Our clinics and home-care customers retrain walking in people who cannot yet stand by themselves.
We need a mobile gait trainer: a wheeled lifting frame with a backrest and two powered legs.

1. Volume: 100 a year.
2. Lift a user of up to 100 kg from a chair in front of the machine, and put him back. His hip joint goes from 620 mm above the floor to 900 mm, in 40 s at most.
3. Fit: hip to knee and knee to ankle 360 to 430 mm each, to within 10 mm, set without tools. Width between the hip pads 340 to 410 mm, tools allowed. Back to hip joint 105 to 180 mm.
4. Movement: hip 90° of flexion, knee 0 to 90°, ankle 20° each way. Steps of 300 mm, with a full stride in 3.5 s.
5. Loads: 1,000 N down on one foot, 500 N down on a forearm rest, 250 N sideways on a hand grip.
6. Tell the carer how much weight the machine carries, to 3 kg.
7. Pass a clear doorway 900 mm wide and 2,000 mm high when pushed straight. Parked length at most 1,250 mm, with the castors in any position. Mass at most 120 kg.
8. Run from our standard battery: 21.6 V, 23.1 Ah, 70 A lasting and 100 A for 10 s, 180 x 112 x 72 mm. Sessions last 20 minutes.
9. On a stop or a power failure nothing may drop, and one carer must be able to lower the user.
10. Gaps that close in motion keep 25 mm for a finger (ISO 13854) or are shut off.
11. Indoor use on level floors. Surfaces are wiped with disinfectant, and what touches the legs comes off for washing.
12. We build patient-handling equipment. We and our suppliers cut, bend, weld, machine, cast, forge, extrude, mould, print, sew, coat and assemble electronics.

---

**What the lift and the legs must carry**

- Lift: the user weighs 100 kg, and I estimate the moving carriage, arms and legs at 75 kg. That is 175 x 9.81 = 1.7 kN.
- Column: 1,000 N on a foot acts about 595 mm ahead of the lift's push line, so 595 N m of bending.
- Joints: 1,000 N on a hanging foot acts about 114 mm ahead of the hip and 74 mm ahead of the knee, so 114 and 74 N m.
- Speed: at 3.5 s a stride, the knee's fastest twelfth turns 27° in 0.29 s, about 92°/s.

**Decisions, from the floor up**

1. **A U-shaped base with one column at the closed rear end.** An overhead frame would have to clear a standing user's head and a strap above it, which does not fit under a 2,000 mm doorway. A base closed in front would keep the chair out. The rails are 50 x 50 x 2 tube, 950 long and 685 apart inside. With the hips at their widest, 56 mm stays between ankle and rail. The user hangs 650 mm from the rear end, between castor axes at 30 and 920.

2. **A self-locking screw actuator on two profile rails.** A winch needs a brake and depends on its strap. The actuator gives 3,000 N, 10 mm/s and 440 mm, and holds without power. It only pushes up, so its motor cannot drive the feet into the floor. The hip axis travels from 563 to 1,003 mm. Four size 20 blocks stand 190 mm apart in height: 595 N m / 0.19 m = 3.1 kN on each pair, and arms and legs add nearly half of that. The lower eye stands on a 3 kN load pin of 0.5%, so 15 N or 1.5 kg.

3. **Two side arms that swing open by 45°.** Fixed arms would leave the user to be threaded between them. Each arm has two 28 x 3 tubes of S355, 113 mm apart at the hinge. The foot load acts about 470 mm ahead of the hinge: 1,000 x 470 / 113 = 4.2 kN pull and push. A turned ferrule at each tube's root lengthens the welded joint. A ball lock pin through a lever holds the arm shut.

4. **One rotary drive for hips and knees.** A linear actuator loses its lever over the hip's 123° swing: 60 mm at best becomes 60 x cos 61.5° = 29 mm at the ends, so 90 N m would need 3.1 kN. I use a frameless motor with a hollow 100:1 strain wave reducer.
   - Motor: 1.4 N m x 100 x 0.65 = 91 N m, rated at 90.
   - Reducer: 108 N m on average, 157 N m peak. The driver stops at 150.
   - Bearing: the reducer's own output bearing carries the leg.
   - Brake: spring-applied, 1.5 N m x 100 = 150 N m.
   - Structure: a 16 mm dowel in a closed slot ends the travel. At 68 mm radius, 150 N m is 2.2 kN on it.
   - Speed: 90°/s at the hip and 125°/s at the knee.

5. **Sliding links of 7075-T6.** Each link runs in a milled guide under an acetal pad. An index plunger finds seven holes 15 mm apart, from 350 to 440 mm. A drag screw carries the lower leg while the thigh's plunger is out.

6. **Packers at the hips, a sliding bar at the back.** None to four 12 mm packers a side leave 422 to 326 mm between the pads. The unused ones stay under the nuts, so one screw length serves. The back bar moves 100 mm in 12.5 mm steps and sets the cushion 193 to 93 mm behind the hip axis.

7. **An unpowered ankle.** A shaft in two 6004 bearings carries the foot, and a self-centring spring strut keeps the toes up. A dowel in a slot stops it at 30° each way.

8. **A sling under the user, belts for balance.** The sling hangs from both arms on four 9 kN buckles that cannot open under load. The belts hold him to the backrest. The leg cuffs hold by hook and loop, so they come off for washing.

**Current, looms and the stop circuit**

- Each leg takes 25 A rated and 41 A peak, and the lift 4 A. With the electronics that is about 55 A and 86 A, inside the battery's 70 and 100 A.
- The battery lies in one base box, the controller in the other. Four driver boards sit under the joint covers, so only supply and bus run down each leg.
- Each 11 mm loom rolls in a loop inside the column, follows the lower arm tube and ends at a locking connector in the arm's housing.
- Each of the stop button's two contacts feeds one contactor, and either contactor cuts every drive.

**How 100 a year are made**

- Frame and arm covers: laser-cut and bent steel, sawn and bent tube, welded and powder coated. No moulds, and changes stay easy. Rail and block seats are ground after welding, because welding pulls them out of line.
- Column covers and boxes: laser-cut and bent 5052, welded and powder coated. In steel they would weigh 12 kg more. Only the strip in the column's slot is steel, as nothing but its ends holds it.
- Hanger, links and guides: milled aluminium, flat enough to cut from two sides, but for the holes in their edges.
- Hubs, housings, hinge and ankle parts: turned.
- Joint cover: one shape fits all four joints, so 400 a year share one ABS mould. It has 2.5 mm walls and draft, and its cable ports are drilled.
- Foot plates, cuff shells, back plate and hip packers: laser-cut 5052, bent or rolled where they need it.
- Pads against the body: moulded foam. Holster: printed PA12. Harness: cut and sewn.
- Bought: castors, actuator, rails, reducers, motors, brakes, encoders, struts, plungers, buckles and electrical parts.

**From bare base to hanging legs**

1. Weld, grind and coat the frames. Fit castors and mast.
2. Fit rails, carriage and actuator, then the load pin.
3. Lower the column shell over the mast. Fit the boxes, battery and boards.
4. Bolt on crosshead and backrest, and hang the arms.
5. Build the drives on the bench, join the legs and hang them on their packers.
6. Plug in the looms. Fit covers, pads and harness.
7. Test lift, load pin, brakes, stop circuit and gait.

For service the rear panel unscrews. The shell lifts off over the box cables, as it is open to its foot behind each box.

**Check against the brief**

The changes called for here are not yet in the model that follows. All of them must be in before it is released.

- Lifting 100 kg: met on force, 1.7 of 3.0 kN. Hip height 563 to 1,003 mm: met. 280 mm takes 28 s: met. The chair needs a low back or none, as the backrest takes the place of a tall one.
- Leg lengths 350 to 440 mm, within 7.5 mm: met. Hip width 326 to 422 mm: met. Back depth 93 to 193 mm: met.
- Hip flexion 93° at every width: met. Knee 5° past straight to 105°, ankle 30° each way: met.
- Step: 356 mm with 380 mm links. With longer links the heel meets the base box sooner, so the longest legs are to be tested. Stride time: met on joint speed.
- Foot load: with the leg hanging the brakes hold it, 114 of 150 N m. Once it acts more than 150 mm ahead of the hip, they slip: missed in a long step. The hip needs a larger brake, and a larger reducer to bear it, sized for the foot's farthest reach in a step; both add mass, and the hip then needs a cover and a mould of its own. I estimate 150 MPa at the arm tube's ferrule with the leg hanging, and the longer reach asks more, so a proof load at that reach is to be tested. Forearm and grip loads: to be tested.
- Weight reading: 1.5 kg at the pin. Friction in the rails adds to it: to be tested. The carer reads it on a tablet at the data socket, as the machine has no display for it. No tablet is in the model: one must be supplied, or a display added.
- Doorway: 819 mm over trailing castors: met. While the castors swing, they sweep about 965 mm. Height 1,467 mm at the top of the lift with the back fully forward: met. Length about 1,120 mm: met.
- Mass: missed. I estimate 124 kg against 120, and with column covers and boxes of steel it would be 136. Four full drives and a steel frame are the reason. The 4 kg over, and what larger hip drives, brake releases, guards and bellows add, have to come out of the frame's plates, and the lightened column is to be tested in bending.
- Session: 23.1 Ah / 55 A = 25 minutes at full rating: met. Currents of 55 and 86 A, and room for the pack in its box: met.
- Power failure: the screw holds the lift, 1.7 of 3.0 kN, and the brakes a level leg, 92 of 150 N m: met. Under the full foot load in a long step the brakes slip: missed until the larger hip brake is in.
- Lowering without power: a 6 mm key through the rear panel winds the lift down, but the joint brakes have no hand release. After a stop in mid-step the locked legs meet the floor before the user sits: missed. Each hip and knee brake needs a hand release outside the cover that is opened once the foot is on the floor, stays open while the carer winds, and bars a restart until it is shut. The force to fold a leg through its reducers is to be tested.
- Finger gaps: 26 mm is left above the carriage at the slot's end. Over the flexed thigh, a stop slot to 105° would leave under 25 mm with fewer than two packers, so it ends at 93° for every width: met. Behind the knee at 105°, about 30 mm stays between the leg shells with a 380 mm thigh, but only about 1 mm at 350 mm: missed. The knee's slot must end sooner, or the thigh's shell and cuff higher. With the back's plunger 32 mm behind the plate, its knob would come within 17 mm of it; at 41 mm it keeps 25 mm for the hand that pulls it: met. Where an arm's lever meets the crosshead or the back plate, the gap closes fully, and the back plate slides to 3 mm from its post: missed there, though only a carer's hand moves them. Guards must shut off both ends of each lever's swing, and a bellows round the post the gap behind the back plate. Still to be worked out are guards that leave the lock pin free, and a bellows that folds into the 29 mm between the plunger's boss and the plate, stretches to 129 mm and clears the waist belt 3 mm below the post.
- Disinfectant: to be tested. Cuffs, thigh straps, joint pads and sling come off for washing: met.
- 100 a year: met, as only the joint covers and the foam pads need moulds.

Other trade-offs I accept:
- The longest leg, held straight and level, asks about 92 N m of a hip rated at 90. That is for moments only, or on the brake.
- The guide blocks' M5 screws enter only 5.5 mm of thread.
- The back bar's last plunger hole leaves 1.75 mm of wall at the bar's end, and only 0.55 mm at its mouth, where the bar's edge is chamfered. With the back fully forward, the end of the bar's groove takes the belts' pull, not that wall.
- The lift stands still in walking and has no spring, so the weight carried varies through a step.

design.py (build123d, millimetres) builds the pieces and their assembly, and ends with product, the parts list, where each made piece names the folder of its shop programs. Its other words: bodies: what moves as one, the first standing still; joins: how the copies of a body hold; joints: a tree, each at 0 in the pose drawn; stops: copies that meet at the end of a range; loops: pins that close a linkage; couples: gears, screws, belts and cables; cables: drawn only; order: each copy with the way it comes from, and how far; show: about six seconds of the product at work; slings: cloth or cord fast to two bodies; carries: the load of its use; yearly: how many are made in a year; spec: the ratings, loads, sizes and flows of such a product; drives: what moves each axis; tools: tool points with their payload. Part 1 of 5:

FILE: design.py
"""Mobile gait rehabilitation robot: a lifting column on a wheeled base, a backrest and two powered legs."""
import math
from contextlib import contextmanager
from functools import cache

from build123d import *


SHEET, SHEET_R = 1.5, 1.5  # covers, and their inside bend radius
THICK_SHEET = 2
PLATE, PLATE_R = 5, 6.5  # folded frame parts
HEAVY = 10  # flat frame parts
PITCH = {3: 0.5, 4: 0.7, 5: 0.8, 6: 1, 8: 1.25, 10: 1.5, 12: 1.75}
TAP_DRILL = {3: 2.5, 4: 3.3, 5: 4.2, 6: 5, 8: 6.8, 10: 8.5, 12: 10.2}
CLEAR = {3: 3.4, 4: 4.5, 5: 5.5, 6: 6.6, 8: 9, 10: 11}
SINK = {4: 9, 6: 13.5, 8: 18}  # countersinks for ISO 10642
CLINCH_HOLE = {3: 4.2, 4: 5.4}  # for self-clinching nuts
WASHER = {4: (4.3, 12, 1), 5: (5.3, 10, 1), 6: (6.4, 12, 1.6)}  # ISO 7089, and ISO 7093 for M4

# Base
BASE_L, BASE_W, BASE_TOP = 950, 785, 175
TUBE, TUBE_WALL, TUBE_R = 50, 2, 5
RAIL_Y = (BASE_W - TUBE) / 2
CROSS_L = BASE_W - 2 * TUBE
CROSS_X = (30, 195)
VENT_D = 6
CASTOR_X = (30, 920)
BOSS_D, BOSS_HOLE, BOSS_THREAD = 21.8, 22, 26  # takes an M12 castor stem
WHEEL_D, WHEEL_W, WHEEL_TRACK, CASTOR_TRAIL = 100, 20, 58, 36
CASTOR_SWIVEL = {(0, -1): -55, (1, -1): 0, (0, 1): 0, (1, 1): 0}

# Column
COLUMN_REAR, COLUMN_FRONT, COLUMN_W, COLUMN_TOP = 7, 205, 250, 1280
SLOPE_FOOT, SLOPE_TOP, HEAD_REAR = 1005, 1220, 72
CAP_H, COVER_PLAY = 18, 0.3
HATCH_RAIL_W, HATCH_RAIL_L = 20, 800  # the rear panel is a hatch, screwed to two angles in the shell
HATCH_Y, HATCH_Z = 112, (215, 470, 725, 980)
HATCH_SCREWS = [(y, z) for y in (-HATCH_Y, HATCH_Y) for z in HATCH_Z]
HATCH_TOP_SCREWS = [(y, 1245) for y in (-40, 40)]
SLOT_W, SLOT_TOP, STRIP_W, STRIP_TOP = 90, 1174, 52, 1255
STRIP_SCREWS = (1215, 1240)
SHELL_FOOT_Z = 360  # the lower screws are reached from inside the boxes
SHELL_SCREWS = [(173, 1245), (173, 1228), (109, SHELL_FOOT_Z), (168, SHELL_FOOT_Z)]
CAP_SCREW, SIDE_SCREW = (127, 1269), (50, 972)
LEAD_CLIP_L, LEAD_CLIP_T, LEAD_CLIP_ANGLE = 22, 0.5, -120  # under the cap's right screw
LEAD_HOLE, LEAD_HOLE_D, LEAD_HOLE_FLATS = (136, 1209), 8, 7.3  # for a strain relief bushing
HOLSTER_X, HOLSTER_Z, HOLSTER_W, HOLSTER_H, HOLSTER_D, HOLSTER_WALL = 102, 931, 58, 79, 32, 3
HOLSTER_SCREWS = [(HOLSTER_X + 8, HOLSTER_Z + z) for z in (20, 60)]
DUCT_Z, DUCT_OFF, DUCT_D = 305, 59, 30  # cable ways between the boxes and the column
ARCH_W, ARCH_TOP, ACCESS_D = 154, 324, 12  # behind each box the shell is open to its foot, and so lifts off over the cables

# Mast and lift
WEB_X, SPINE_FRONT, SPINE_TOP = 90, 198, 1276
SPINE_W = COLUMN_W - 2 * (SHEET + COVER_PLAY)
FOOT_REAR, FOOT_FRONT, FOOT_TOP = 50, COLUMN_FRONT - SHEET - THICK_SHEET, BASE_TOP + HEAVY
FOOT_BOLTS = [(x, y) for x in (68, 140) for y in (-95, -60, 60, 95)]
GUIDE_Y, GUIDE_Z, GUIDE_L, GUIDE_PITCH, GUIDE_HOLES = 72, 910, 730, 60, 12  # size 20 profile rail
GUIDE_W, GROUND = 20, 0.5  # the seats of rails and blocks are ground this deep after welding
GUIDE_H, BLOCK_HOLES, BLOCK_THREAD, BLOCK_Z = 30, (36, 32), 6, (935, 1125)
RAIL_SCREWS_Z = [GUIDE_Z + (k - (GUIDE_HOLES - 1) / 2) * GUIDE_PITCH for k in range(GUIDE_HOLES)]
BLOCK_SCREWS = [(s * GUIDE_Y + j * BLOCK_HOLES[1] / 2, z + k * BLOCK_HOLES[0] / 2) for s in (-1, 1) for z in BLOCK_Z for j in (-1, 1) for k in (-1, 1)]
LIFT_DOWN, LIFT_UP, LIFT_OVERRUN = 340, 100, 2  # the actuator's own switches stop it short of the stops
ACTUATOR_X, ACTUATOR_Z, ACTUATOR_SHUT, ACTUATOR_PIN = 165, 205, 610, 10.2
CRANK_Z, CRANK_KEY, CRANK_HOLE = 257, 6, 10  # without power, a hexagon key through the rear panel winds the lift down
ROD_EYE_Z = ACTUATOR_Z + ACTUATOR_SHUT + LIFT_DOWN
ROD_D, LUG_GAP, LUG_R = 25, 29, 15
EYE_SHIM = 0.5  # a shim each side centres the actuator's eye between the load pin's gauges
LOAD_PIN_L, LOAD_COLLAR, LOAD_CASE = 65, 6, (26, 18)  # the actuator stands on a pin that weighs what it carries
SLIDE_X, SLIDE_W, SLIDE_BOTTOM, SLIDE_TOP = WEB_X + GUIDE_H - 2 * GROUND, 200, 900, 1160
STOP_L, STOP_W = 40, 40
CHEEK_GAP = 56
CLIP_D, CLIP_T, CLIP_REACH = 11, 1.2, 13  # P-clips hold each leg's loom at both ends of its rolling loop
RISE_X, HANG_X, CARRY_X, CARRY_Z, CLIP_Z = 125, 191, 148, 914, (555, 745)
SPINE_CLIPS = [*[(RISE_X, z, 1) for z in CLIP_Z], (HANG_X, CLIP_Z[1], -1)]  # each with its screw ahead of it, or behind
COUPLER_AT, COUPLER_L = (117, 1120), 48  # the hand control's lead is unplugged here, under the cap

# Base boxes: x from the box's middle, y from the robot's, z from the base
BOX_X, BOX_L, BOX_IN, BOX_OUT, BOX_H = 109, 198, 126, 335, 225
LID_LIP, LID_GAP, LID_OPEN, BOX_RETURN = 14, 0.5, 150, 20
TRAY_WALL, TRAY_LEDGE = 131, 162
TRAY_SCREWS = [(x, y) for x in (-40, 40) for y in (172, 302)]
SHELF_Z, SHELF_IN, SHELF_FOOT, SHELF_L = 88, 210, 34, 188
SHELF_SCREWS = [(x, z) for x in (-85, 85) for z in (46, 69)]
HINGE_X, HINGE_HOLE_X, HINGE_HOLE_Z, HINGE_R = 67, 14.5, 6, 2
HINGE_Z = BOX_H - LID_LIP - LID_GAP / 2
LATCHES = [(x, 148) for x in (-76, 76)]
STOP_AT, STOP_HOLE = (-50, 263), 22.3  # for a 22 mm stop button
KEY_AT, KEY_HOLE = (-12, 238), 12.2
LAMP_AT, LAMP_HOLE = (0, 264), 8.2
GAUGE_AT, GAUGE_CUT = (-4, 182), (86, 24)
CHARGE_AT, CHARGE_HOLE = (-50, 200), 16.2  # for a GX16 socket
DATA_AT, DATA_HOLE = (-15, 200), 12.2  # for a GX12 socket, where the therapist's tablet plugs in
BOARD = 1.6
CONTROL_L, CONTROL_W, CONTROL_Y, SPACER_H = 150, 90, 270, 6
CONTROL_HOLES = [(x, y) for x in (-68, 0, 68) for y in (-38, 38)]
CONTROL_PLUGS = {"plus": (64, 8), "minus": (64, -8), "panel": (-46, -35), "hand": (-16, -38), "lift": (16, 36), "right": (47, -34), "left": (47, 35), "charger": (-54, 37),
                 "resistor": (28, -17), "data": (28, -39), "right bus": (59, -34), "left bus": (59, 35), "thermostat": (-29.7, -38), "weight": (-12, 38)}
PLUG_PEG_D, PLUG_PEG = 1.8, {4: (5.33, -5.62), 6: (8.18, -5.62)}  # keying peg of a Mega-Fit header, by its pins
LEG_FUSES, FUSE_PEG_D = {"right": (48, -22), "left": (48, 22)}, 2.4
*CONTACTORS_X, FUSE_X = sorted({x for x, _ in CONTROL_HOLES})
PANEL_FUSE_X, SHELF_EAR = 38, CONTROL_HOLES[1][1]
PANEL_FUSE_HOLES = [(PANEL_FUSE_X, way * SHELF_EAR) for way in (-1, 1)]
PACK_PLUG_AT, PACK_PLUG, PACK_WELL = (66, 194), (37, 16, 48), 14  # a 50 A pattern battery plug
THERMOSTAT_Y, THERMOSTAT_HOLES, THERMOSTAT_H = 22, 24, 20  # on the brake resistor

# Cradle: x forward and z up from the middle between the arm hinges; it leans back
CRADLE_X, CRADLE_Z, CRADLE_LEAN = 288, 1032, 3
HEAD_FACE, HEAD_W, HEAD_BOTTOM, HEAD_TOP = -30, 260, -95, 138
NECK_W, NECK_BOTTOM, NECK_TOP = 116, -58, 90
CHEEK_TOP = 18  # at the top of the lift, 26 is left under the slot's end for a finger
NECK_COVER_Y, NECK_COVER_Z, NECK_COVER_GAP = 59.5, (-42, 92), 5
LOOM_D, LOOM_HOLE, LOOM_AT = 11, 16, (35.5, -72)
NECK_BOLTS = [(y, z) for y in (-15, 15) for z in (-25, 73)]
NECK_SIDE_BOLTS, NECK_DOWELS = ([(y, z) for y in (-48, 48)] for z in (8, -38))
NECK_DOWEL_D = 8
HANDLE_D, HANDLE_WALL, HANDLE_R, HANDLE_Z, HANDLE_Y, HANDLE_ROOT, HANDLE_END = 25, 2, 40, 55, 205, 62, -266
HANDLE_X, FOAM_START = HEAD_FACE - HEAVY - HANDLE_D / 2, -80
SWING_Y, SWING_OPEN = 185, 45
BARREL_D, BARREL_BORE, BARREL_L, BARREL_Z = 38, 24, 74, 6
RIB_OFF, RIB_ROOT = 27, 55
LEVER_T, LEVER_R, LOCK_AT = 12, 16, (-5, -75)  # lock lever, from the left hinge's axis
LOCK_D, LOCK_HOLE, LOCK_GRIP, LOCK_TIP = 10, 10.2, 30, 9.6  # ball lock pin; lever and rib are drilled in line after welding
BUSH_L, BUSH_FLANGE, END_PLAY = 20, 2, 0.6
PIN_D, PIN_HEAD_D, PIN_HEAD_H = 20, 34, 3
KNUCKLE_D, KNUCKLE_L, KNUCKLE_FLAT, SET_SCREW_Z = 42, 34, 12.5, 8
FERRULE_D, FERRULE_L, FERRULE_BEVEL = 34, 28, 2.5  # a welded socket at the root of each arm tube
ARM_D, ARM_WALL, ARM_R, ARM_Y, ARM_END = 28, 3, 52, 295, 500
UPPER_Z = BARREL_Z + BARREL_L / 2 + BUSH_FLANGE + KNUCKLE_L / 2
LOWER_Z = 2 * BARREL_Z - UPPER_Z - END_PLAY
WRAP, WRAP_START, WRAP_END, TIES = 3, 242, 268, (60, 128, 222, 258)  # holds the loom under the lower tube
WRAP_PITCH, WRAP_SLIT = 6, (225, 255)  # the loom leaves it on the inner side
GRIP_D, GRIP_WALL, GRIP_R, GRIP_START, GRIP_X, GRIP_TOP, GRIP_FOAM = 21.3, 2, 50, 440, 552, 256, 162
GRIP_BOLTS = (456, 484)
CORE_D, CORE_L = 17, 56  # solid in the grip tube's end
CASE_REAR, CASE_FRONT, CASE_IN, CASE_OUT, CASE_BOTTOM, CASE_TOP = 273, 404, 236, 344, -74.5, 84
CASE_T, CASE_R, CASE_INLET = 6, 8, (264, -58)  # the loom enters beside the lower tube
RAMP_X, RAMP_ANGLE, RAMP_TOP = 353, 25, -53  # behind its face the housing's floor rises, and leaves over 25 for a finger over the fully flexed thigh
CASE_CORNER = (16, 8)
CASE_SCREWS = [(302, z) for z in (40, 7, -26)]
EARTH_SCREW = (345, 324)
CASE_LIP, CASE_NOTCH, NOTCH_W = 18, (298, 296), 16
BAR_W, BAR_BOTTOM, BAR_TOP = 38, -55, 70
SOCKET_AT, SOCKET_HOLES = (352, 326), 17  # leg connector
PAD_X, PAD_Y, PAD_PLATE, PAD_SCREWS = 338, 285, (100, 76), [(-38, -22), (38, -22)]
# Forearm pad, from its middle and the housing's top: x, half width, bottom, widest line, top, depth of the trough
PAD_ROWS = [(-108, 30, 12, 20, 29, 1), (-98, 44, 2, 20, 39, 5), (-78, 52, -3, 21, 48, 12), (-35, 55, -3, 24, 56, 20), (10, 55, -3, 29, 64, 25),
            (55, 54, -2, 37, 72, 27), (85, 52, 8, 44, 75, 22), (108, 45, 25, 49, 70, 10), (120, 30, 42, 51, 60, 1)]

# Backrest: x from the back plate's rear face, z from the middle of its post
BACK_X, BACK_Z, BACK_LEAN = 67, 17, 2
POST, POST_WALL, POST_R, POST_END, FLANGE_W, FLANGE_BOTTOM = 40, 4, 6, -3, 64, -42
POST_BORE, POST_BORE_R = 34, 1.5  # broached after welding
# The back bar slides out of the post, so that the user's hips come onto the hip axis: the pads stand 193 to 93 behind it.
BACK_TRAVEL, BACK_STEPS = 100, 8
BACK_BAR, BACK_BAR_L, BACK_BAR_EDGE, BACK_WAY = POST_BORE - 0.2, 147, 1.2, 36
BACK_LOCK_X, BACK_BOSS_D = -41, 24  # index plunger on the left side; its knob stays 25 behind the back plate
BACK_STOPS, BACK_GROOVE_W, BACK_GROOVE_DEEP = [(-10, z) for z in (-6, 6)], 27, 3.5
BACK_SCREWS = [(y, z) for y in (-8, 8) for z in (-9, 9)]
BACK_W, BACK_BOTTOM, BACK_TOP, BACK_T = 340, -118, 310, 6
CLOTH = 1
# Cushion: z, half width, depth in the middle, depth of the side bolsters
CUSHION_ROWS = [(-27, 166, 85, 136), (25, 167, 85, 143), (85, 167, 80, 144), (135, 166, 70, 122), (195, 163, 54, 86),
                (245, 158, 42, 64), (280, 151, 35, 50), (302, 141, 25, 35)]
SEAM_DEPTHS = (100, 106, 92, 70, 44, 28, 17)  # of the piped seam on each flank, at those rows
BELT, BELT_Y, BELT_LAP, LAP_END = 4, 185, 5, 25
CHEST = dict(bottom=96, top=196, front=170, corner=66)
WAIST = dict(bottom=-142, top=-23, front=214, corner=105)
BELT_SCREWS = [(y, 171) for y in (-150, 150)]
KEEPER_X, KEEPER_W, KEEPER_H, KEEPER_RISE = 88, 25, 28, 7
WEBBING, HANGER_W, LAP_GAP = 2, 38, 0.35
BUCKLE_BAR, BUCKLE_EYE, BUCKLE_SEWN, BUCKLE_TAIL = 32, 4, 70, 110  # the straps turn round its bars, and are set by their tails
SLING_EYE = 7  # the bars of the sling's metal buckles
# Sling, in the cradle's frame: it hangs from each arm behind and ahead of the hip, and its four straps meet under the hip axis
HANGER_X, HANGER_SLANT, LOOP_X, LOOP_SLANT, LOOP_L = 248, 23, 428, 37, 70
CROTCH_Z, CROTCH_W, SLING_R, SEAT_DROP = -228, 84, 20, 220
SEAT_REAR, EAR_FRONT, CROTCH_REAR, CROTCH_FRONT = 125, 269, 215, 405
SEAT_FRONT, SEAT_SPAN, LEG_HOLE_R = 335, 120, 30  # the wings reach forward under the buttocks
GROIN_W = 60
BULB_X, BULB_Y, BULB_TOP, BULB_HOSE, COUPLER_Z = 380, 60, 950, 235, 798

# Legs: x forward, y up along the link, z outward from the robot's middle
HIP_X, HIP_Z, HIP_POSE, KNEE_POSE = 351, -148, 3, 3
HIP_FLEX, HIP_EXTEND, KNEE_FLEX, KNEE_EXTEND, ANKLE_SWING = 93, 30, 105, 5, 30  # the hip's flexion leaves room for a finger at every width
LINK_L, LINK_RANGE, LINK_STEP = 380, (-30, 60), 15
LINK_T, SLIDER_Z, SLIDER_W, SLIDER_L = 12, 200, 49.9, 265
HANGER_PLATE_W, HANGER_PLATE_TOP = 70, 183
HANGER_BOLTS = [(x, y) for x in (-20, 20) for y in (103, 168)]
# Hip width: of each side's four packers, those that are not between hanger and housing lie under the nuts. None to four leave 422 to 326 between the pads.
PACKERS, PACKER_T, PACKER_RIM = 4, 12, 12
JOINT_PAD_D, JOINT_PAD_T, JOINT_PAD_POCKET = 130, 10, (70, 4.5)  # over the screw heads at hip and knee
HEAD_R, GUARD_T, GUARD_GAP, GUARD_SCREWS = 80, 3, 1, 4  # a guard ring on each face shuts the stop slot
LEAD_IN, DOWEL_GRIP = 0.5, 0.03
END_PIN_R, END_PIN_D, END_SLOT, DOWEL_L = 68, 16, 17, 40  # hard stop, 0.4 degrees past each end
LIMIT_ANGLE, LIMIT_HOLE = 18, 8.2  # switches that slow the joint 10 degrees before each end
# Hollow strain wave unit, size 25
GEAR_D, GEAR_FLANGE_D, GEAR_FLANGE_T, GEAR_DEPTH, GEAR_OUT = 90, 115, 9, 27.5, 21
GEAR_PCD, GEAR_HOLES, OUTPUT_D, OUTPUT_PCD = 102, 12, 76, 57
INPUT_D, INPUT_END, INPUT_PCD, INPUT_HOLES, GEAR_SHAFT, GEAR_BORE, GEAR_RATIO = 42, 33.5, 35.5, 6, 35, 29, 100
SEAT_Z = SLIDER_Z + LINK_T + GEAR_OUT
DECK_Z = SEAT_Z + LINK_T
# Frameless motor 85 x 13 and its housing
STATOR_D, STATOR_BORE, STATOR_L, STATOR_Z, WINDING_H, ROTOR_BORE, AIR_GAP = 85, 63, 13, 268, 5.5, 51, 0.6
MOTOR_D, MOTOR_FLANGE_D, MOTOR_FLANGE_T, MOTOR_END, MOTOR_WALL, MOTOR_MOUTH = 96, 114, 10, 293, 4, 56
MOTOR_LEAD, LEAD_D, LEAD_Z = 6.4, 8, 284.5
# Spring-applied brake on the housing's end; its disc rides on two flats of the rotor hub
BRAKE_D, BRAKE_L, BRAKE_BORE, BRAKE_PCD, BRAKE_SINK = 84, 16, 53, 72, 4
DISC_D, DISC_T, DISC_Z, DISC_GAP = 64, 3, 3, 0.15
BRAKE_END = MOTOR_END + BRAKE_L
HUB_START, HUB_END, HUB_WEB, HUB_BORE, HUB_COLLAR, HUB_FLATS = 262.5, BRAKE_END - 5, 4, 43, 56, 48
ENCODER_D, ENCODER_GAP, ENCODER_PLUG = 80, 1, (12, -24)
PILOT_D, STALK_D, STALK_END, STALK_FLANGE_D, STALK_FLANGE_T = 40, 14, BRAKE_END - 4.5, 68, 3
PLUG_L, MAGNET_D, MAGNET_SEAT = 8, 8, 1.5
DECK_R, DECK_W, DECK_END = 61, 86, -253
DRIVER_W, DRIVER_L, DRIVER_Y = 66, 110, -155
DRIVER_HOLES = [(x, y) for x in (-28, 28) for y in (-50, 50)]
DRIVER_PLUGS = {"in": (-10, 47), "bus in": (-20.3, 47), "motor": (8, 47), "brake": (-25.5, -15.6), "encoder": (23, -30), "limits": (-23, -30), "out": (-3, -44), "bus out": (8, -44)}
COVER_R, COVER_FACE_R, COVER_RIM, COVER_FACE, COVER_WALL = 67, 62.5, 226, 330, 2.5
COVER_W, COVER_END, COVER_LINK_FACE, COVER_DRAFT = 96, -258, 323, 2
COVER_POSTS, POST_L = [(x, y) for x in (-32, 32) for y in (-88, -246)], 65
PORT_D, PORT_Z, PORT_ANGLES, END_PORT_Z, KNEE_LOOM_D = 14, 302, (-60, 0, 60), 280, 9
SLEEVE_Y, SLEEVE_L, SLEEVE_W, SLEEVE_BACK, SLEEVE_SLOT = -195, 90, 90, 6, 50.1
SLEEVE_SCREWS = [(x, y) for x in (-35.5, 35.5) for y in (-33, 35)]
INDEX_Y, INDEX_D, INDEX_DEEP, PEG_D = -210, 8.5, 9, 10
DRAG_Y, DRAG_L = -192, 20  # a nylon-tipped screw, set to 120 N of drag, carries the lower leg while the plunger is out
PLUNGER_D, PLUNGER_THREAD, PLUNGER_PIN, PLUNGER_PULL, PLUNGER_SPACER = 16, 26, 8, 8, 6.5  # index plunger M16 x 1.5
CUFF_TOP, CUFF_BOTTOM, CUFF_PAD = -100, -240, 8
CUFF_Z = SLIDER_Z - SLEEVE_BACK
# Cuffs, over the shell; their middle lies behind the link by setback. The thigh's wrap closes round 700, the shank's round 510; a slim limb gets filler pads.
THIGH_CUFF = dict(length=236, width=178, corner=54, depth=96, wall=6, setback=16, bottom=-222)  # its walls end high, for the calf at full flexion
SHANK_CUFF = dict(length=176, width=142, corner=45, depth=76, wall=5, setback=0, bottom=CUFF_BOTTOM)
STRAP_TOP, STRAP_BOTTOM, STRAP, TAB_L = -72, -140, 3, 44

# Ankle and foot, from the ankle's axis
ANKLE_R, ANKLE_SPIGOT, ANKLE_BODY, ANKLE_FLANGE_D, ANKLE_FLANGE_T, ANKLE_L, ANKLE_PCD = 37, 48, 50, 68, 6, 52, 59
BEARING_D, BEARING_BORE, BEARING_W, AXLE_SHOULDER = 42, 20, 12, 25  # 6004
AXLE_FLANGE_D, AXLE_PCD, AXLE_PILOT = 44, 32, 10
AXLE_END = ANKLE_L + 0.15  # the cap seats on the shaft, so its screw does not load the balls
ANKLE_PIN_R, ANKLE_PIN_D, ANKLE_PIN_L = 40, 8, 24
CARRIER_T, CARRIER_R = 6, 8
SOLE_Y, SOLE_HEEL, SOLE_TOE, SOLE_IN, SOLE_RIM = -80, -60, 190, 70, -48
OUTSOLE_T, OUTSOLE_LAP = 5, 5  # stands out beyond heel and toe, so that no metal meets the floor
FOOT_STRAPS = [(-38, -61, 22), (86, -61, -42), (168, -61, 0)]  # heel, instep and toes: the screw that each swivels on, and its lean to the rear
FOOT_STRAP_W, FOOT_STRAP_H, FOOT_STRAP_R, FOOT_BUCKLE_BAR = 25, 92, 38, 19
STRUT_TOP, STRUT_FOOT, STRUT_Z = (102, 272), (96, 10), 229

UP = (Align.CENTER, Align.CENTER, Align.MIN)
DOWN = (Align.CENTER, Align.CENTER, Align.MAX)


def polar(radius, degrees):
    return radius * math.cos(math.radians(degrees)), radius * math.sin(math.radians(degrees))


def circle_of(diameter, count, start=0):
    return [polar(diameter / 2, start + 360 * k / count) for k in range(count)]


def bent_line(corners, radii, shift=0):
    """Lines and tangent arcs through the corners, shifted to the left."""
    points = [Vector(*c) for c in corners]
    radii = radii if isinstance(radii, (list, tuple)) else [radii] * (len(points) - 2)
    ways = [(b - a).normalized() for a, b in zip(points, points[1:])]
    left = [Vector(-w.Y, w.X) * shift for w in ways]
    edges, here = [], points[0] + left[0]
    for k, radius in enumerate(radii):
        back = radius * math.tan(math.radians(ways[k].get_angle(ways[k + 1])) / 2)
        start, end = points[k + 1] - ways[k] * back + left[k], points[k + 1] + ways[k + 1] * back + left[k + 1]
        edges += [Edge.make_line(here, start), Edge.make_tangent_arc(start, ways[k], end)]
        here = end
    return edges + [Edge.make_line(here, points[-1] + left[-1])]


def strip(corners, thickness, inside):
    """The section of a bent sheet, from the corners of its middle line and the inside radii."""
    radii = [r + thickness / 2 for r in inside] if isinstance(inside, (list, tuple)) else inside + thickness / 2
    one, other = (bent_line(corners, radii, side * thickness / 2) for side in (1, -1))
    return Face(Wire([*one, Edge.make_line(one[-1] @ 1, other[-1] @ 1), *other, Edge.make_line(other[0] @ 0, one[0] @ 0)]))


def rounded(corners, radii):
    """A polygon with every corner rounded."""
    radii = radii if isinstance(radii, (list, tuple)) else [radii] * len(corners)
    start = tuple((a + b) / 2 for a, b in zip(corners[-1], corners[0]))
    edges = bent_line([start, *corners, start], radii)
    return Face(Wire([*edges[1:-1], Edge.make_line(edges[-1] @ 0, edges[0] @ 1)]))


def ring(outside, bore, low, high):
    with BuildPart() as piece:
        with BuildSketch(Plane.XY.offset(low)):
            Circle(outside / 2)
            if bore:
                Circle(bore / 2, mode=Mode.SUBTRACT)
        extrude(amount=high - low)
    return piece.part


def turned(*profile):
    """A solid of revolution about Z, from its half section as (diameter, z)."""
    with BuildPart() as piece:
        with BuildSketch(Plane.XZ):
            Polygon(*[(d / 2, z) for d, z in profile], align=None)
        revolve(axis=Axis.Z)
    return piece.part


def blind_thread(size, depth):
    """A tapped hole down from z = 0, drilled three pitches deeper."""
    core, end = TAP_DRILL[size], -depth - 3 * PITCH[size]
    return turned((0, 0), (size, 0), (size, -depth), (core, -depth), (core, end), (0, end - 0.3 * core))


def blind_hole(diameter, depth):
    """Down from z = 0, with the drill's point."""
    return turned((0, 0), (diameter, 0), (diameter, -depth), (0, -depth - 0.3 * diameter))


def tube_along(edges, outside, bore):
    with BuildPart() as piece:
        with BuildSketch(Plane(origin=edges[0] @ 0, z_dir=edges[0] % 0)):
            Circle(outside / 2)
            if bore:
                Circle(bore / 2, mode=Mode.SUBTRACT)
        sweep(path=Wire(edges))
    return piece.part


def at(point, z_dir, x_dir=None):
    return Plane(origin=point, z_dir=z_dir, x_dir=x_dir).location


CRADLE = Pos(CRADLE_X, 0, CRADLE_Z) * Rot(0, -CRADLE_LEAN, 0)
BACK = CRADLE * Pos(BACK_X, 0, BACK_Z) * Rot(0, -BACK_LEAN, 0)


# ---------------------------------------------------------------- base

def square_tube(size, wall, radius, length):
    with BuildPart() as piece:
        with BuildSketch(Plane.YZ):
            RectangleRounded(size, size, radius)
            RectangleRounded(size - 2 * wall, size - 2 * wall, radius - wall, mode=Mode.SUBTRACT)
        extrude(amount=length)
    return piece.part


def make_base_rail():
    with BuildPart() as rail:
        add(square_tube(TUBE, TUBE_WALL, TUBE_R, BASE_L))
        with Locations(*[(x, 0, -TUBE / 2) for x in CASTOR_X]):
            Cylinder(BOSS_HOLE / 2, 2 * TUBE_WALL, align=UP, mode=Mode.SUBTRACT)
    return rail.part


def make_cross_tube():
    with BuildPart() as cross:
        add(square_tube(TUBE, TUBE_WALL, TUBE_R, CROSS_L))
        with Locations((CROSS_L / 2, 0, -TUBE / 2)):  # vent for welding
            Cylinder(VENT_D / 2, 2 * TUBE_WALL, align=UP, mode=Mode.SUBTRACT)
    return cross.part


def make_castor_boss():
    top, core = TUBE - TUBE_WALL, TAP_DRILL[12]
    return turned((12, 0), (BOSS_D - 1, 0), (BOSS_D, 0.5), (BOSS_D, top - 0.5), (BOSS_D - 1, top), (core, top), (core, BOSS_THREAD), (12, BOSS_THREAD))


DECK_TAPS = {10: FOOT_BOLTS, 6: [(BOX_X + x, side * y) for x, y in TRAY_SCREWS for side in (-1, 1)]}


def make_deck_plate():  # between the cross tubes
    with BuildPart() as deck:
        with BuildSketch():
            with Locations((sum(CROSS_X) / 2, 0)):
                Rectangle(CROSS_X[1] - CROSS_X[0] - TUBE, CROSS_L)
            with Locations(*[(BOX_X, side * 228) for side in (-1, 1)]):
                RectangleRounded(56, 196, 15, mode=Mode.SUBTRACT)
            with Locations((BOX_X, 0)):
                RectangleRounded(56, 84, 15, mode=Mode.SUBTRACT)
            for size, points in DECK_TAPS.items():
                with Locations(*points):
                    Circle(size / 2, mode=Mode.SUBTRACT)
        extrude(amount=HEAVY)
    return deck.part


# ---------------------------------------------------------------- mast and lift

SPINE_TAPS = [*SHELL_SCREWS, CAP_SCREW]
RAIL_SEAT = GUIDE_W + 4, GUIDE_L + 20
RAIL_SEAT_Y = GUIDE_Y + (RAIL_SEAT[0] - GUIDE_W) / 2


def make_spine(ground=True):
    web, flange = WEB_X - PLATE / 2, SPINE_W / 2 - PLATE / 2
    with BuildPart() as spine:
        with BuildSketch(Plane.XY.offset(FOOT_TOP)):
            add(strip([(SPINE_FRONT, -flange), (web, -flange), (web, flange), (SPINE_FRONT, flange)], PLATE, PLATE_R))
        extrude(amount=SPINE_TOP - FOOT_TOP, dir=(0, 0, 1))
        with BuildSketch(Plane.YZ.offset(WEB_X)):
            with Locations(*[(side * GUIDE_Y, z) for side in (-1, 1) for z in RAIL_SCREWS_Z]):
                Circle(5 / 2)
            with Locations(*HATCH_TOP_SCREWS):
                Circle(4 / 2)
            with Locations(*[(0, z) for z in (670, 880, 1090)]):  # windows between the rails, and one under them
                RectangleRounded(104, 170, 30)
            with Locations((0, 370)):
                RectangleRounded(160, 250, 30)
        extrude(amount=-PLATE, mode=Mode.SUBTRACT)
        with BuildSketch(Plane.XZ):
            with Locations(*SPINE_TAPS, *[(x + way * CLIP_REACH, z) for x, z, way in SPINE_CLIPS]):
                Circle(4 / 2)
            with Locations(*[((WEB_X + SPINE_FRONT) / 2, z) for z in (460, 650, 840, 1100)]):
                RectangleRounded(64, 150, 25)
            with Locations((ACTUATOR_X, ACTUATOR_Z), (BOX_X + DUCT_OFF, DUCT_Z)):  # way to the load pin's nut, and cable way
                Circle(DUCT_D / 2)
        extrude(amount=SPINE_W, both=True, mode=Mode.SUBTRACT)
        with BuildSketch(Plane.XZ):
            with Locations(*HOLSTER_SCREWS, (COUPLER_AT[0] - CLIP_REACH, COUPLER_AT[1])):
                Circle(4 / 2)
            with Locations(LEAD_HOLE):
                Circle(DUCT_D / 2)
        extrude(amount=SPINE_W, mode=Mode.SUBTRACT)
        if ground:  # each rail is pushed against its seat's inner shoulder
            with BuildSketch(Plane.YZ.offset(WEB_X)):
                with Locations(*[(side * RAIL_SEAT_Y, GUIDE_Z) for side in (-1, 1)]):
                    Rectangle(*RAIL_SEAT)
            extrude(amount=-GROUND, mode=Mode.SUBTRACT)
    return spine.part


def make_mast_foot():
    with BuildPart() as foot:
        with BuildSketch():
            with Locations(((FOOT_REAR + FOOT_FRONT) / 2, 0)):
                RectangleRounded(FOOT_FRONT - FOOT_REAR, SPINE_W - 1, 3)
            with Locations(*FOOT_BOLTS):
                Circle(CLEAR[10] / 2, mode=Mode.SUBTRACT)
            with Locations(((WEB_X + ACTUATOR_X - LUG_R) / 2, 0)):
                RectangleRounded(40, 84, 12, mode=Mode.SUBTRACT)
        extrude(amount=HEAVY)
        with Locations(at((FOOT_FRONT, 0, HEAVY / 2), (1, 0, 0))):  # for the slot strip
            add(blind_thread(4, 10), mode=Mode.SUBTRACT)
    return foot.part


def make_actuator_lug():
    low = FOOT_TOP - ACTUATOR_Z
    with BuildPart() as lug:
        with BuildSketch():
            Circle(LUG_R)
            Rectangle(2 * LUG_R, -low, align=(Align.CENTER, Align.MAX))
            Circle(ACTUATOR_PIN / 2, mode=Mode.SUBTRACT)
        extrude(amount=HEAVY)
    return lug.part


def make_lift_stop():
    with BuildPart() as stop:
        with BuildSketch():
            Rectangle(STOP_L, STOP_W, align=(Align.MIN, Align.CENTER))
            fillet(vertices().group_by(Axis.X)[-1], 4)
        extrude(amount=HEAVY)
    return stop.part


def make_slide_plate(ground=True):
    middle = (SLIDE_BOTTOM + SLIDE_TOP) / 2
    with BuildPart() as slide:
        with BuildSketch():
            RectangleRounded(SLIDE_W, SLIDE_TOP - SLIDE_BOTTOM, 8)
            with Locations(*[(side * (SLIDE_W / 2 - 10), 0) for side in (-1, 1)]):  # waist between the blocks
                RectangleRounded(84, 110, 25, mode=Mode.SUBTRACT)
            with Locations(*[(y, z - middle) for y, z in BLOCK_SCREWS]):
                Circle(CLEAR[5] / 2, mode=Mode.SUBTRACT)
        extrude(amount=HEAVY)
        if ground:
            split(bisect_by=Plane.XY.offset(GROUND))
    return slide.part


def make_cheek():
    rear, foot, top = SLIDE_X + HEAVY, SLIDE_BOTTOM + 5, ROD_EYE_Z + 18
    low, high = ((CRADLE * Pos(HEAD_FACE - 2 * HEAVY, 0, z)).position for z in (NECK_BOTTOM + 3, CHEEK_TOP))
    with BuildPart() as cheek:
        with BuildSketch():
            Polygon((rear, foot), (170, foot), (174, low.Z), (low.X, low.Z), (high.X, high.Z), (183, high.Z), (183, top), (rear, top), align=None)
            fillet([v for v in vertices() if rear < v.X < 200], 10)
            with Locations((ACTUATOR_X, ROD_EYE_Z)):
                Circle(ACTUATOR_PIN / 2, mode=Mode.SUBTRACT)
            with Locations((CARRY_X + CLIP_REACH, CARRY_Z)):
                Circle(4 / 2, mode=Mode.SUBTRACT)
        extrude(amount=HEAVY, dir=(0, 0, 1))
    return cheek.part


def neck_outline(width, bottom, thickness, holes):
    with BuildPart() as plate:
        with BuildSketch():
            with Locations((0, bottom)):
                RectangleRounded(width, NECK_TOP - bottom + 2, 3, align=(Align.CENTER, Align.MIN))
            for points, hole in holes:
                with Locations(*points):
                    Circle(hole / 2, mode=Mode.SUBTRACT)
        extrude(amount=thickness)
    return plate.part


def bar_way(size):
    """What is cut from a plate that the back bar passes."""
    with BuildPart() as way:
        with BuildSketch():
            with Locations((0, BACK_Z)):
                RectangleRounded(size, size, 2)
        extrude(amount=HEAVY)
    return way.part


def make_neck_plate():
    with BuildPart() as neck:
        add(neck_outline(NECK_W, NECK_BOTTOM, HEAVY, [(NECK_BOLTS + NECK_SIDE_BOLTS, 10), (NECK_DOWELS, NECK_DOWEL_D - DOWEL_GRIP)]))
        add(bar_way(BACK_WAY), mode=Mode.SUBTRACT)
    return neck.part


def make_neck_cover():
    low, high = ((CRADLE * Pos(HEAD_FACE - HEAVY, 0, z)).position for z in NECK_COVER_Z)
    rear = COLUMN_FRONT + NECK_COVER_GAP
    with BuildPart() as cover:
        with BuildSketch():
            Polygon((rear, low.Z), (low.X, low.Z), (high.X, high.Z), (rear, high.Z), align=None)
            fillet(vertices().group_by(Axis.X)[0], 3)
        extrude(amount=THICK_SHEET, dir=(0, 0, 1))
    return cover.part


# ---------------------------------------------------------------- column covers

def lead_hole(play):
    with BuildSketch() as hole:
        Circle((LEAD_HOLE_D - play) / 2)
        Rectangle(LEAD_HOLE_D, LEAD_HOLE_FLATS - play, mode=Mode.INTERSECT)
    return hole.sketch


def make_column_shell():
    front, side, top = COLUMN_FRONT - SHEET / 2, (COLUMN_W - SHEET) / 2, COLUMN_TOP - 2 * SHEET
    with BuildPart() as shell:
        with BuildSketch(Plane.XY.offset(BASE_TOP)):
            add(strip([(COLUMN_REAR, -side), (front, -side), (front, side), (COLUMN_REAR, side)], SHEET, SHEET_R))
        extrude(amount=top - BASE_TOP, dir=(0, 0, 1))
        with BuildSketch(Plane.XZ):
            Polygon((COLUMN_REAR, SLOPE_FOOT), (HEAD_REAR, SLOPE_TOP), (HEAD_REAR, top), (COLUMN_REAR, top), align=None)
            with Locations(*SPINE_TAPS):
                Circle(CLEAR[4] / 2)
            with Locations((BOX_X, ARCH_TOP)):
                RectangleRounded(ARCH_W, ARCH_TOP, 10, align=(Align.CENTER, Align.MAX))
        extrude(amount=COLUMN_W, both=True, mode=Mode.SUBTRACT)
        with BuildSketch(Plane.XZ):
            with Locations(*HOLSTER_SCREWS, SIDE_SCREW):
                Circle(CLEAR[4] / 2)
            with Locations(LEAD_HOLE):
                add(lead_hole(0))
        extrude(amount=COLUMN_W, mode=Mode.SUBTRACT)
        with BuildSketch(Plane.YZ.offset(COLUMN_FRONT)):
            with Locations((0, SLOT_TOP)):
                RectangleRounded(SLOT_W, SLOT_TOP, 3, align=(Align.CENTER, Align.MAX))
            with Locations(*[(0, z) for z in STRIP_SCREWS]):
                Circle(CLEAR[4] / 2)
        extrude(amount=-SHEET, mode=Mode.SUBTRACT)
    return shell.part


def make_hatch_rail():
    """About its heel and the middle of its length; turned end for end it serves the other side."""
    middle = (HATCH_Z[0] + HATCH_Z[-1]) / 2
    with BuildPart() as rail:
        with BuildSketch():
            add(strip([(HATCH_RAIL_W, SHEET / 2), (SHEET / 2, SHEET / 2), (SHEET / 2, HATCH_RAIL_W)], SHEET, SHEET_R))
        extrude(amount=HATCH_RAIL_L / 2, both=True)
        with BuildSketch(Plane.YZ):
            with Locations(*[(COLUMN_W / 2 - SHEET - HATCH_Y, z - middle) for z in HATCH_Z]):
                Circle(CLINCH_HOLE[4] / 2)
        extrude(amount=SHEET, mode=Mode.SUBTRACT)
    return rail.part


def make_rear_panel():
    inset = SHEET / 2
    with BuildPart() as panel:
        with BuildSketch(Plane.XZ):
            add(strip([(COLUMN_REAR + inset, BASE_TOP), (COLUMN_REAR + inset, SLOPE_FOOT), (HEAD_REAR + inset, SLOPE_TOP),
                       (HEAD_REAR + inset, COLUMN_TOP - 2 * SHEET)], SHEET, SHEET_R))
        extrude(amount=SPINE_W / 2, both=True)
        with BuildSketch(Plane.YZ):
            with Locations(*HATCH_SCREWS, *HATCH_TOP_SCREWS):
                Circle(CLEAR[4] / 2)
            with Locations((0, CRANK_Z)):
                Circle(CRANK_HOLE / 2)
        extrude(amount=WEB_X, mode=Mode.SUBTRACT)
    return panel.part


def pan(x0, x1, y0, y1, lips):
    """A sheet under z = 0 with lips folded down; lips gives their heights at x0, x1, y0 and y1, 0 for none."""
    half, corner = SHEET / 2, SHEET + SHEET_R + 0.5
    with BuildPart() as piece:
        for plane, (a, b), (lip_a, lip_b), (c, d), (lip_c, lip_d) in (
                (Plane.XZ, (x0, x1), lips[:2], (y0, y1), lips[2:]), (Plane.YZ, (y0, y1), lips[2:], (x0, x1), lips[:2])):
            start = [(a + half, -lip_a), (a + half, -half)] if lip_a else [(a, -half)]
            end = [(b - half, -half), (b - half, -lip_b)] if lip_b else [(b, -half)]
            c, d = c + corner * bool(lip_c), d - corner * bool(lip_d)
            middle = (c + d) / 2
            with BuildSketch(plane.offset(middle if plane == Plane.YZ else -middle)):
                add(strip(start + end, SHEET, SHEET_R))
            extrude(amount=(d - c) / 2, both=True)
    return piece.part


def make_column_cap():
    out = SHEET + COVER_PLAY
    with BuildPart() as cap:
        add(pan(HEAD_REAR - out, COLUMN_FRONT + out, -COLUMN_W / 2 - out, COLUMN_W / 2 + out, [CAP_H] * 4))
        with BuildSketch(Plane.XZ):
            with Locations((CAP_SCREW[0], CAP_SCREW[1] - COLUMN_TOP)):
                Circle(CLEAR[4] / 2)
        extrude(amount=COLUMN_W, both=True, mode=Mode.SUBTRACT)
    return cap.part


def make_slot_strip():
    with BuildPart() as cover:
        with BuildSketch():
            with Locations((0, BASE_TOP + 0.2)):
                RectangleRounded(STRIP_W, STRIP_TOP - BASE_TOP, 2, align=(Align.CENTER, Align.MIN))
            with Locations(*[(0, z) for z in STRIP_SCREWS]):
                Circle(CLINCH_HOLE[4] / 2, mode=Mode.SUBTRACT)
            with Locations((0, BASE_TOP + HEAVY / 2)):
                Circle(CLEAR[4] / 2, mode=Mode.SUBTRACT)
        extrude(amount=THICK_SHEET)
    return cover.part


def make_holster():
    wall = HOLSTER_WALL
    with BuildPart() as holster:
        with BuildSketch():
            RectangleRounded(HOLSTER_W, HOLSTER_H, 6, align=(Align.CENTER, Align.MIN))
        extrude(amount=HOLSTER_D)
        fillet(holster.edges().group_by(Axis.Z)[-1], 2.5)
        with BuildSketch(Plane.XY.offset(wall)):  # pocket, open at the top
            with Locations((0, wall)):
                RectangleRounded(HOLSTER_W - 2 * wall, 2 * HOLSTER_H, 3, align=(Align.CENTER, Align.MIN))
        extrude(amount=HOLSTER_D - 2 * wall, mode=Mode.SUBTRACT)
        with BuildSketch(Plane.XY.offset(HOLSTER_D)):  # window over the keys
            with Locations((0, 10)):
                RectangleRounded(32, 2 * HOLSTER_H, 6, align=(Align.CENTER, Align.MIN))
        extrude(amount=-wall, mode=Mode.SUBTRACT)
        with Locations(*[(x - HOLSTER_X, z - HOLSTER_Z, wall) for x, z in HOLSTER_SCREWS]):
            Hole(CLEAR[4] / 2, wall)
    return holster.part


# ---------------------------------------------------------------- base boxes

BOX_WALL_H = BOX_H - LID_LIP - LID_GAP
HINGE_HOLES = [side * HINGE_X + way * HINGE_HOLE_X for side in (-1, 1) for way in (-1, 1)]


def make_box_wall():
    end, out = (BOX_L - SHEET) / 2, BOX_OUT - SHEET / 2
    with BuildPart() as wall:
        with BuildSketch():
            add(strip([(-end, BOX_IN), (-end, out), (end, out), (end, BOX_OUT - BOX_RETURN)], SHEET, SHEET_R))
        extrude(amount=BOX_WALL_H, dir=(0, 0, 1))
        with BuildSketch(Plane.XZ.offset(-BOX_OUT)):
            with Locations(*SHELF_SCREWS):
                Circle(CLEAR[4] / 2)
            with Locations(*[(x, HINGE_Z - HINGE_HOLE_Z) for x in HINGE_HOLES]):
                Circle(CLINCH_HOLE[3] / 2)
        extrude(amount=SHEET, mode=Mode.SUBTRACT)
    return wall.part


def make_box_end():  # welded on, as the brake cannot close so deep a channel
    with BuildPart() as end:
        with BuildSketch():
            Rectangle(BOX_OUT - BOX_RETURN - BOX_IN, BOX_WALL_H, align=Align.MIN)
        extrude(amount=SHEET)
    return end.part


def make_box_tray():
    half, ledge = SHEET / 2, BOX_H - SHEET
    with BuildPart() as tray:
        with BuildSketch(Plane.YZ):
            add(strip([(BOX_OUT - SHEET - SHEET_R, half), (TRAY_WALL + half, half), (TRAY_WALL + half, ledge - half), (TRAY_LEDGE, ledge - half)], SHEET, SHEET_R))
        extrude(amount=BOX_L / 2 - SHEET, both=True)
        with Locations(*[(side * BOX_L / 2, TRAY_WALL, BOX_H) for side in (-1, 1)]):  # room for the lid's lips
            Box(12, 100, 2 * (LID_LIP + 4), mode=Mode.SUBTRACT)
        with Locations(*[(x, y, SHEET) for x, y in TRAY_SCREWS]):
            Hole(CLEAR[6] / 2, SHEET)
        with Locations(*[(x, y, ledge) for x, y in LATCHES]):
            Hole(CLINCH_HOLE[4] / 2, SHEET)
        with BuildSketch(Plane.XZ.offset(-TRAY_WALL)):
            with Locations(*[(way * DUCT_OFF, DUCT_Z - BASE_TOP) for way in (-1, 1)]):
                Circle(DUCT_D / 2)
            with Locations(*{(way * (x - BOX_X), z - BASE_TOP) for x, z in SHELL_SCREWS if z == SHELL_FOOT_Z for way in (-1, 1)}):
                Circle(ACCESS_D / 2)
        extrude(amount=-SHEET, mode=Mode.SUBTRACT)
    return tray.part


def make_box_shelf():
    wall, top = BOX_OUT - SHEET - THICK_SHEET / 2, SHELF_Z - THICK_SHEET / 2
    with BuildPart() as shelf:
        with BuildSketch(Plane.YZ):
            add(strip([(wall, SHELF_FOOT), (wall, top), (SHELF_IN, top)], THICK_SHEET, THICK_SHEET))
        extrude(amount=SHELF_L / 2, both=True)
        with Locations(*[(x, CONTROL_Y + y, SHELF_Z) for x, y in CONTROL_HOLES + PANEL_FUSE_HOLES]):
            Hole(CLINCH_HOLE[3] / 2, THICK_SHEET)
        with BuildSketch(Plane.XZ.offset(SHEET - BOX_OUT)):
            with Locations(*SHELF_SCREWS):
                Circle(CLINCH_HOLE[4] / 2)
        extrude(amount=THICK_SHEET, mode=Mode.SUBTRACT)
    return shelf.part


def lid():
    with BuildPart() as piece:
        add(pan(-BOX_L / 2, BOX_L / 2, BOX_IN, BOX_OUT, [LID_LIP, LID_LIP, 0, LID_LIP]))
        with Locations(*LATCHES):
            Hole(CLEAR[4] / 2, SHEET)
        with BuildSketch(Plane.XZ.offset(-BOX_OUT)):
            with Locations(*[(x, HINGE_Z + HINGE_HOLE_Z - BOX_H) for x in HINGE_HOLES]):
                Circle(CLINCH_HOLE[3] / 2)
        extrude(amount=SHEET, mode=Mode.SUBTRACT)
    return piece.part


def make_battery_lid():
    with BuildPart() as piece:
        add(lid())
        with BuildSketch():
            for point, hole in ((STOP_AT, STOP_HOLE), (KEY_AT, KEY_HOLE), (LAMP_AT, LAMP_HOLE)):
                with Locations(point):
                    Circle(hole / 2)
            with Locations(GAUGE_AT):
                RectangleRounded(*GAUGE_CUT, 1)
        extrude(amount=-SHEET, mode=Mode.SUBTRACT)
    return piece.part


def make_control_lid():
    with BuildPart() as piece:
        add(lid())
        for point, hole in ((CHARGE_AT, CHARGE_HOLE), (DATA_AT, DATA_HOLE)):
            with Locations(point):
                Hole(hole / 2, SHEET)
    return piece.part


def bare_board(length, width, holes, plugs):
    with BuildPart() as board:
        with BuildSketch():
            Rectangle(length, width)
            with Locations(*holes):
                Circle(3.2 / 2, mode=Mode.SUBTRACT)
            with Locations(*[Vector(plug) + Vector(PLUG_PEG[pins]) for plug, pins in plugs]):
                Circle(PLUG_PEG_D / 2, mode=Mode.SUBTRACT)
        extrude(amount=BOARD)
    return board.part


def make_controller_board():
    with BuildPart() as board:
        add(bare_board(CONTROL_L, CONTROL_W, CONTROL_HOLES, [(CONTROL_PLUGS[name], 4) for name in LEG_FUSES]))
        with Locations(*LEG_FUSES.values()):
            Hole(FUSE_PEG_D / 2)
    return board.part

# ---------------------------------------------------------------- crosshead and side arms

def make_crosshead():
    with BuildPart() as head:
        with BuildSketch():
            with Locations((0, HEAD_BOTTOM)):
                RectangleRounded(HEAD_W, HEAD_TOP - HEAD_BOTTOM, 15, align=(Align.CENTER, Align.MIN))
            with Locations(*NECK_BOLTS, *NECK_SIDE_BOLTS):
                Circle(CLEAR[10] / 2, mode=Mode.SUBTRACT)
            with Locations(*NECK_DOWELS):
                Circle((NECK_DOWEL_D + 0.1) / 2, mode=Mode.SUBTRACT)
            with Locations(*[(side * LOOM_AT[0], LOOM_AT[1]) for side in (-1, 1)]):
                Circle(LOOM_HOLE / 2, mode=Mode.SUBTRACT)
        extrude(amount=HEAVY)
        add(bar_way(BACK_WAY), mode=Mode.SUBTRACT)
    return head.part


def make_hinge_rib():
    root, edge = RIB_ROOT - SWING_Y, HEAD_W / 2 - SWING_Y
    with BuildPart() as rib:
        with BuildSketch():
            Polygon((HEAD_FACE, root), (HEAD_FACE + 12, root), (13, LOCK_AT[1]), (17, 0), (-17, 0), (HEAD_FACE, edge + 20), align=None)
            Circle(BARREL_D / 2, mode=Mode.SUBTRACT)
            with Locations(LOCK_AT):
                Circle(LOCK_HOLE / 2, mode=Mode.SUBTRACT)
        extrude(amount=HEAVY, dir=(0, 0, 1))
    return rib.part


def make_lock_lever():
    """On the upper knuckle. Shut, its heel bears on the crosshead, which so takes the sling's inward pull; open, its end meets the back plate."""
    front, end = LOCK_AT[0] + LEVER_R, LOCK_AT[1] - LEVER_R
    with BuildPart() as lever:
        with BuildSketch():
            add(rounded([(-18, 0), (-18, -45), (HEAD_FACE, -65), (HEAD_FACE, end), (front, end), (front, -55), (18, -20), (18, 0)], [1, 20, 3, 3, LEVER_R, 40, 20, 1]))
            Circle(KNUCKLE_D / 2, mode=Mode.SUBTRACT)
            with Locations(LOCK_AT):
                Circle(LOCK_HOLE / 2, mode=Mode.SUBTRACT)
        extrude(amount=LEVER_T, dir=(0, 0, 1))
    return lever.part


def make_hinge_barrel(bore=BARREL_BORE):
    half, lead_in = BARREL_L / 2, (BARREL_BORE + 1 - bore) / 2
    end = [(bore, half - lead_in), (BARREL_BORE + 1, half), (BARREL_D - 1, half), (BARREL_D, half - 0.5)]
    return turned(*end, *[(d, -z) for d, z in reversed(end)])


def make_hinge_bush():
    seat, bore = BARREL_BORE + 0.04, PIN_D + 0.08  # pressed in, the bore closes by 0.04
    return turned((bore + 1, BUSH_FLANGE), (BARREL_D, BUSH_FLANGE), (BARREL_D, 0), (seat, 0), (seat, 0.5 - BUSH_L), (seat - 1, -BUSH_L),
                  (bore, -BUSH_L), (bore, BUSH_FLANGE - 0.5))


PIN_TOP = UPPER_Z + KNUCKLE_L / 2 - BARREL_Z


def make_hinge_pin():
    shank = PIN_D - 0.04
    return turned((0, -PIN_TOP), (shank - 2, -PIN_TOP), (shank, 1 - PIN_TOP), (shank, PIN_TOP), (PIN_HEAD_D, PIN_TOP),
                  (PIN_HEAD_D, PIN_TOP + PIN_HEAD_H - 1), (PIN_HEAD_D - 2, PIN_TOP + PIN_HEAD_H), (0, PIN_TOP + PIN_HEAD_H))


def make_knuckle(bore=PIN_D):
    half, lead_in = KNUCKLE_L / 2, (PIN_D + 1 - bore) / 2
    with BuildPart() as knuckle:
        add(turned((PIN_D + 1, -half), (KNUCKLE_D - 2, -half), (KNUCKLE_D, 1 - half), (KNUCKLE_D, half - 1), (KNUCKLE_D - 2, half),
                   (PIN_D + 1, half), (bore, half - lead_in), (bore, lead_in - half)))
        with Locations((-KNUCKLE_FLAT, 0, 0)):  # the arm tube's ferrule is welded on this flat
            Box(KNUCKLE_D, KNUCKLE_D, KNUCKLE_L, align=(Align.MAX, Align.CENTER, Align.CENTER), mode=Mode.SUBTRACT)
        with Locations(at((KNUCKLE_D / 2, 0, SET_SCREW_Z), (1, 0, 0))):  # set screw
            Hole(6 / 2, KNUCKLE_D / 2 - 5)
    return knuckle.part


def make_arm_ferrule():
    """Its bevel is welded to the knuckle all round; the arm tube is welded to its mouth by a 3 mm fillet all round."""
    bore = ARM_D + 0.1
    return turned((bore, 0), (FERRULE_D - 2 * FERRULE_BEVEL, 0), (FERRULE_D, FERRULE_BEVEL), (FERRULE_D, FERRULE_L), (bore + 0.6, FERRULE_L), (bore, FERRULE_L - 0.3))


def arm_line(end):
    return [(0, SWING_Y + KNUCKLE_FLAT), (0, ARM_Y), (end, ARM_Y)]


def make_upper_arm_tube():
    with BuildPart() as arm:
        add(tube_along(bent_line(arm_line(ARM_END), ARM_R), ARM_D, ARM_D - 2 * ARM_WALL))
        with BuildSketch(Plane.XZ.offset(-ARM_Y)):
            with Locations(*[(x, 0) for x in GRIP_BOLTS]):
                Circle(CLEAR[6] / 2)
        extrude(amount=-ARM_D, mode=Mode.SUBTRACT)
    return arm.part


def make_lower_arm_tube():
    return tube_along(bent_line(arm_line(CASE_REAR), ARM_R), ARM_D, ARM_D - 2 * ARM_WALL)


HANDLE_LINE = [(HANDLE_X, HANDLE_ROOT), (HANDLE_X, HANDLE_Y), (HANDLE_END, HANDLE_Y)]
GRIP_LINE = [(GRIP_START, 0), (GRIP_X, 0), (GRIP_X, GRIP_TOP - UPPER_Z)]


def make_push_handle():
    return tube_along(bent_line(HANDLE_LINE, HANDLE_R), HANDLE_D, HANDLE_D - 2 * HANDLE_WALL)


def make_grip_tube():
    with BuildPart() as grip:
        add(tube_along(bent_line(GRIP_LINE, GRIP_R), GRIP_D, GRIP_D - 2 * GRIP_WALL))
        with BuildSketch():
            with Locations(*[(x, 0) for x in GRIP_BOLTS]):
                Circle(CLEAR[6] / 2)
        extrude(amount=GRIP_D, both=True, mode=Mode.SUBTRACT)
    return grip.part


def make_grip_core():
    with BuildPart() as core:
        add(turned((0, 0), (CORE_D, 0), (CORE_D, CORE_L - 1), (CORE_D - 2, CORE_L), (0, CORE_L)))
        with Locations(*[at((CORE_D / 2, 0, x - GRIP_START), (1, 0, 0)) for x in GRIP_BOLTS]):
            Hole(6 / 2)
    return core.part


def arm_channel():
    """For the left arm."""
    half, tip, bend = CASE_T / 2, CASE_OUT - SHEET - SHEET_R, CASE_FRONT - CASE_T - CASE_R
    with BuildPart() as channel:
        with BuildSketch(Plane.XY.offset(CASE_BOTTOM)):
            add(strip([(CASE_REAR + half, tip), (CASE_REAR + half, CASE_IN + half), (CASE_FRONT - half, CASE_IN + half), (CASE_FRONT - half, tip)], CASE_T, CASE_R))
        extrude(amount=CASE_TOP - CASE_BOTTOM, dir=(0, 0, 1))
        with BuildSketch(Plane.YZ.offset(CASE_REAR)):
            with Locations((ARM_Y, UPPER_Z)):
                Circle((ARM_D + 0.4) / 2)
        extrude(amount=CASE_FRONT - CASE_REAR, mode=Mode.SUBTRACT)
        with BuildSketch(Plane.YZ.offset(CASE_REAR)):
            with Locations(CASE_INLET):
                Circle(LOOM_HOLE / 2)
            with Locations((ARM_Y, LOWER_Z)):  # vents the lower tube for welding
                Circle(VENT_D / 2)
        extrude(amount=CASE_T, mode=Mode.SUBTRACT)
        with BuildSketch(Plane.XZ.offset(-CASE_IN)):
            with Locations(*[(HIP_X + x, HIP_Z + y) for x, y in HANGER_BOLTS]):
                Circle(CLEAR[8] / 2)
            with Locations((HIP_X, HIP_Z)):  # room for the hip's guard ring
                Circle(HEAD_R + 3)
        extrude(amount=-CASE_T, mode=Mode.SUBTRACT)
        with BuildSketch(Plane.XZ.offset(-CASE_IN)):  # room over the flexed thigh
            Polygon((HIP_X, CASE_BOTTOM), (CASE_FRONT, CASE_BOTTOM), (CASE_FRONT, RAMP_TOP), (bend - 2, RAMP_TOP), align=None)
        extrude(amount=CASE_IN - CASE_OUT, mode=Mode.SUBTRACT)
    return channel.part


def make_left_arm_channel():
    return arm_channel()


def make_right_arm_channel():
    return mirror(arm_channel(), Plane.XZ)


def make_arm_top_plate():
    with BuildPart() as top:
        with BuildSketch():
            with Locations((CASE_REAR, CASE_IN)):
                RectangleRounded(CASE_FRONT - CASE_REAR, CASE_OUT - SHEET - CASE_IN, 3, align=Align.MIN)
            with Locations(*[(PAD_X + x, PAD_Y + y) for x, y in PAD_SCREWS]):
                Circle(CLEAR[5] / 2, mode=Mode.SUBTRACT)
            with Locations(*[(SOCKET_AT[0] + way * SOCKET_HOLES, SOCKET_AT[1]) for way in (-1, 1)]):
                Circle(4 / 2, mode=Mode.SUBTRACT)
        extrude(amount=PLATE / 2, both=True)
    return top.part


def make_cover_bar():
    with BuildPart() as bar:
        with BuildSketch():
            with Locations((CASE_REAR + CASE_T, BAR_BOTTOM)):
                RectangleRounded(BAR_W, BAR_TOP - BAR_BOTTOM, 2, align=Align.MIN)
            with Locations(*CASE_SCREWS):
                Circle(5 / 2, mode=Mode.SUBTRACT)
        extrude(amount=PLATE)
    return bar.part
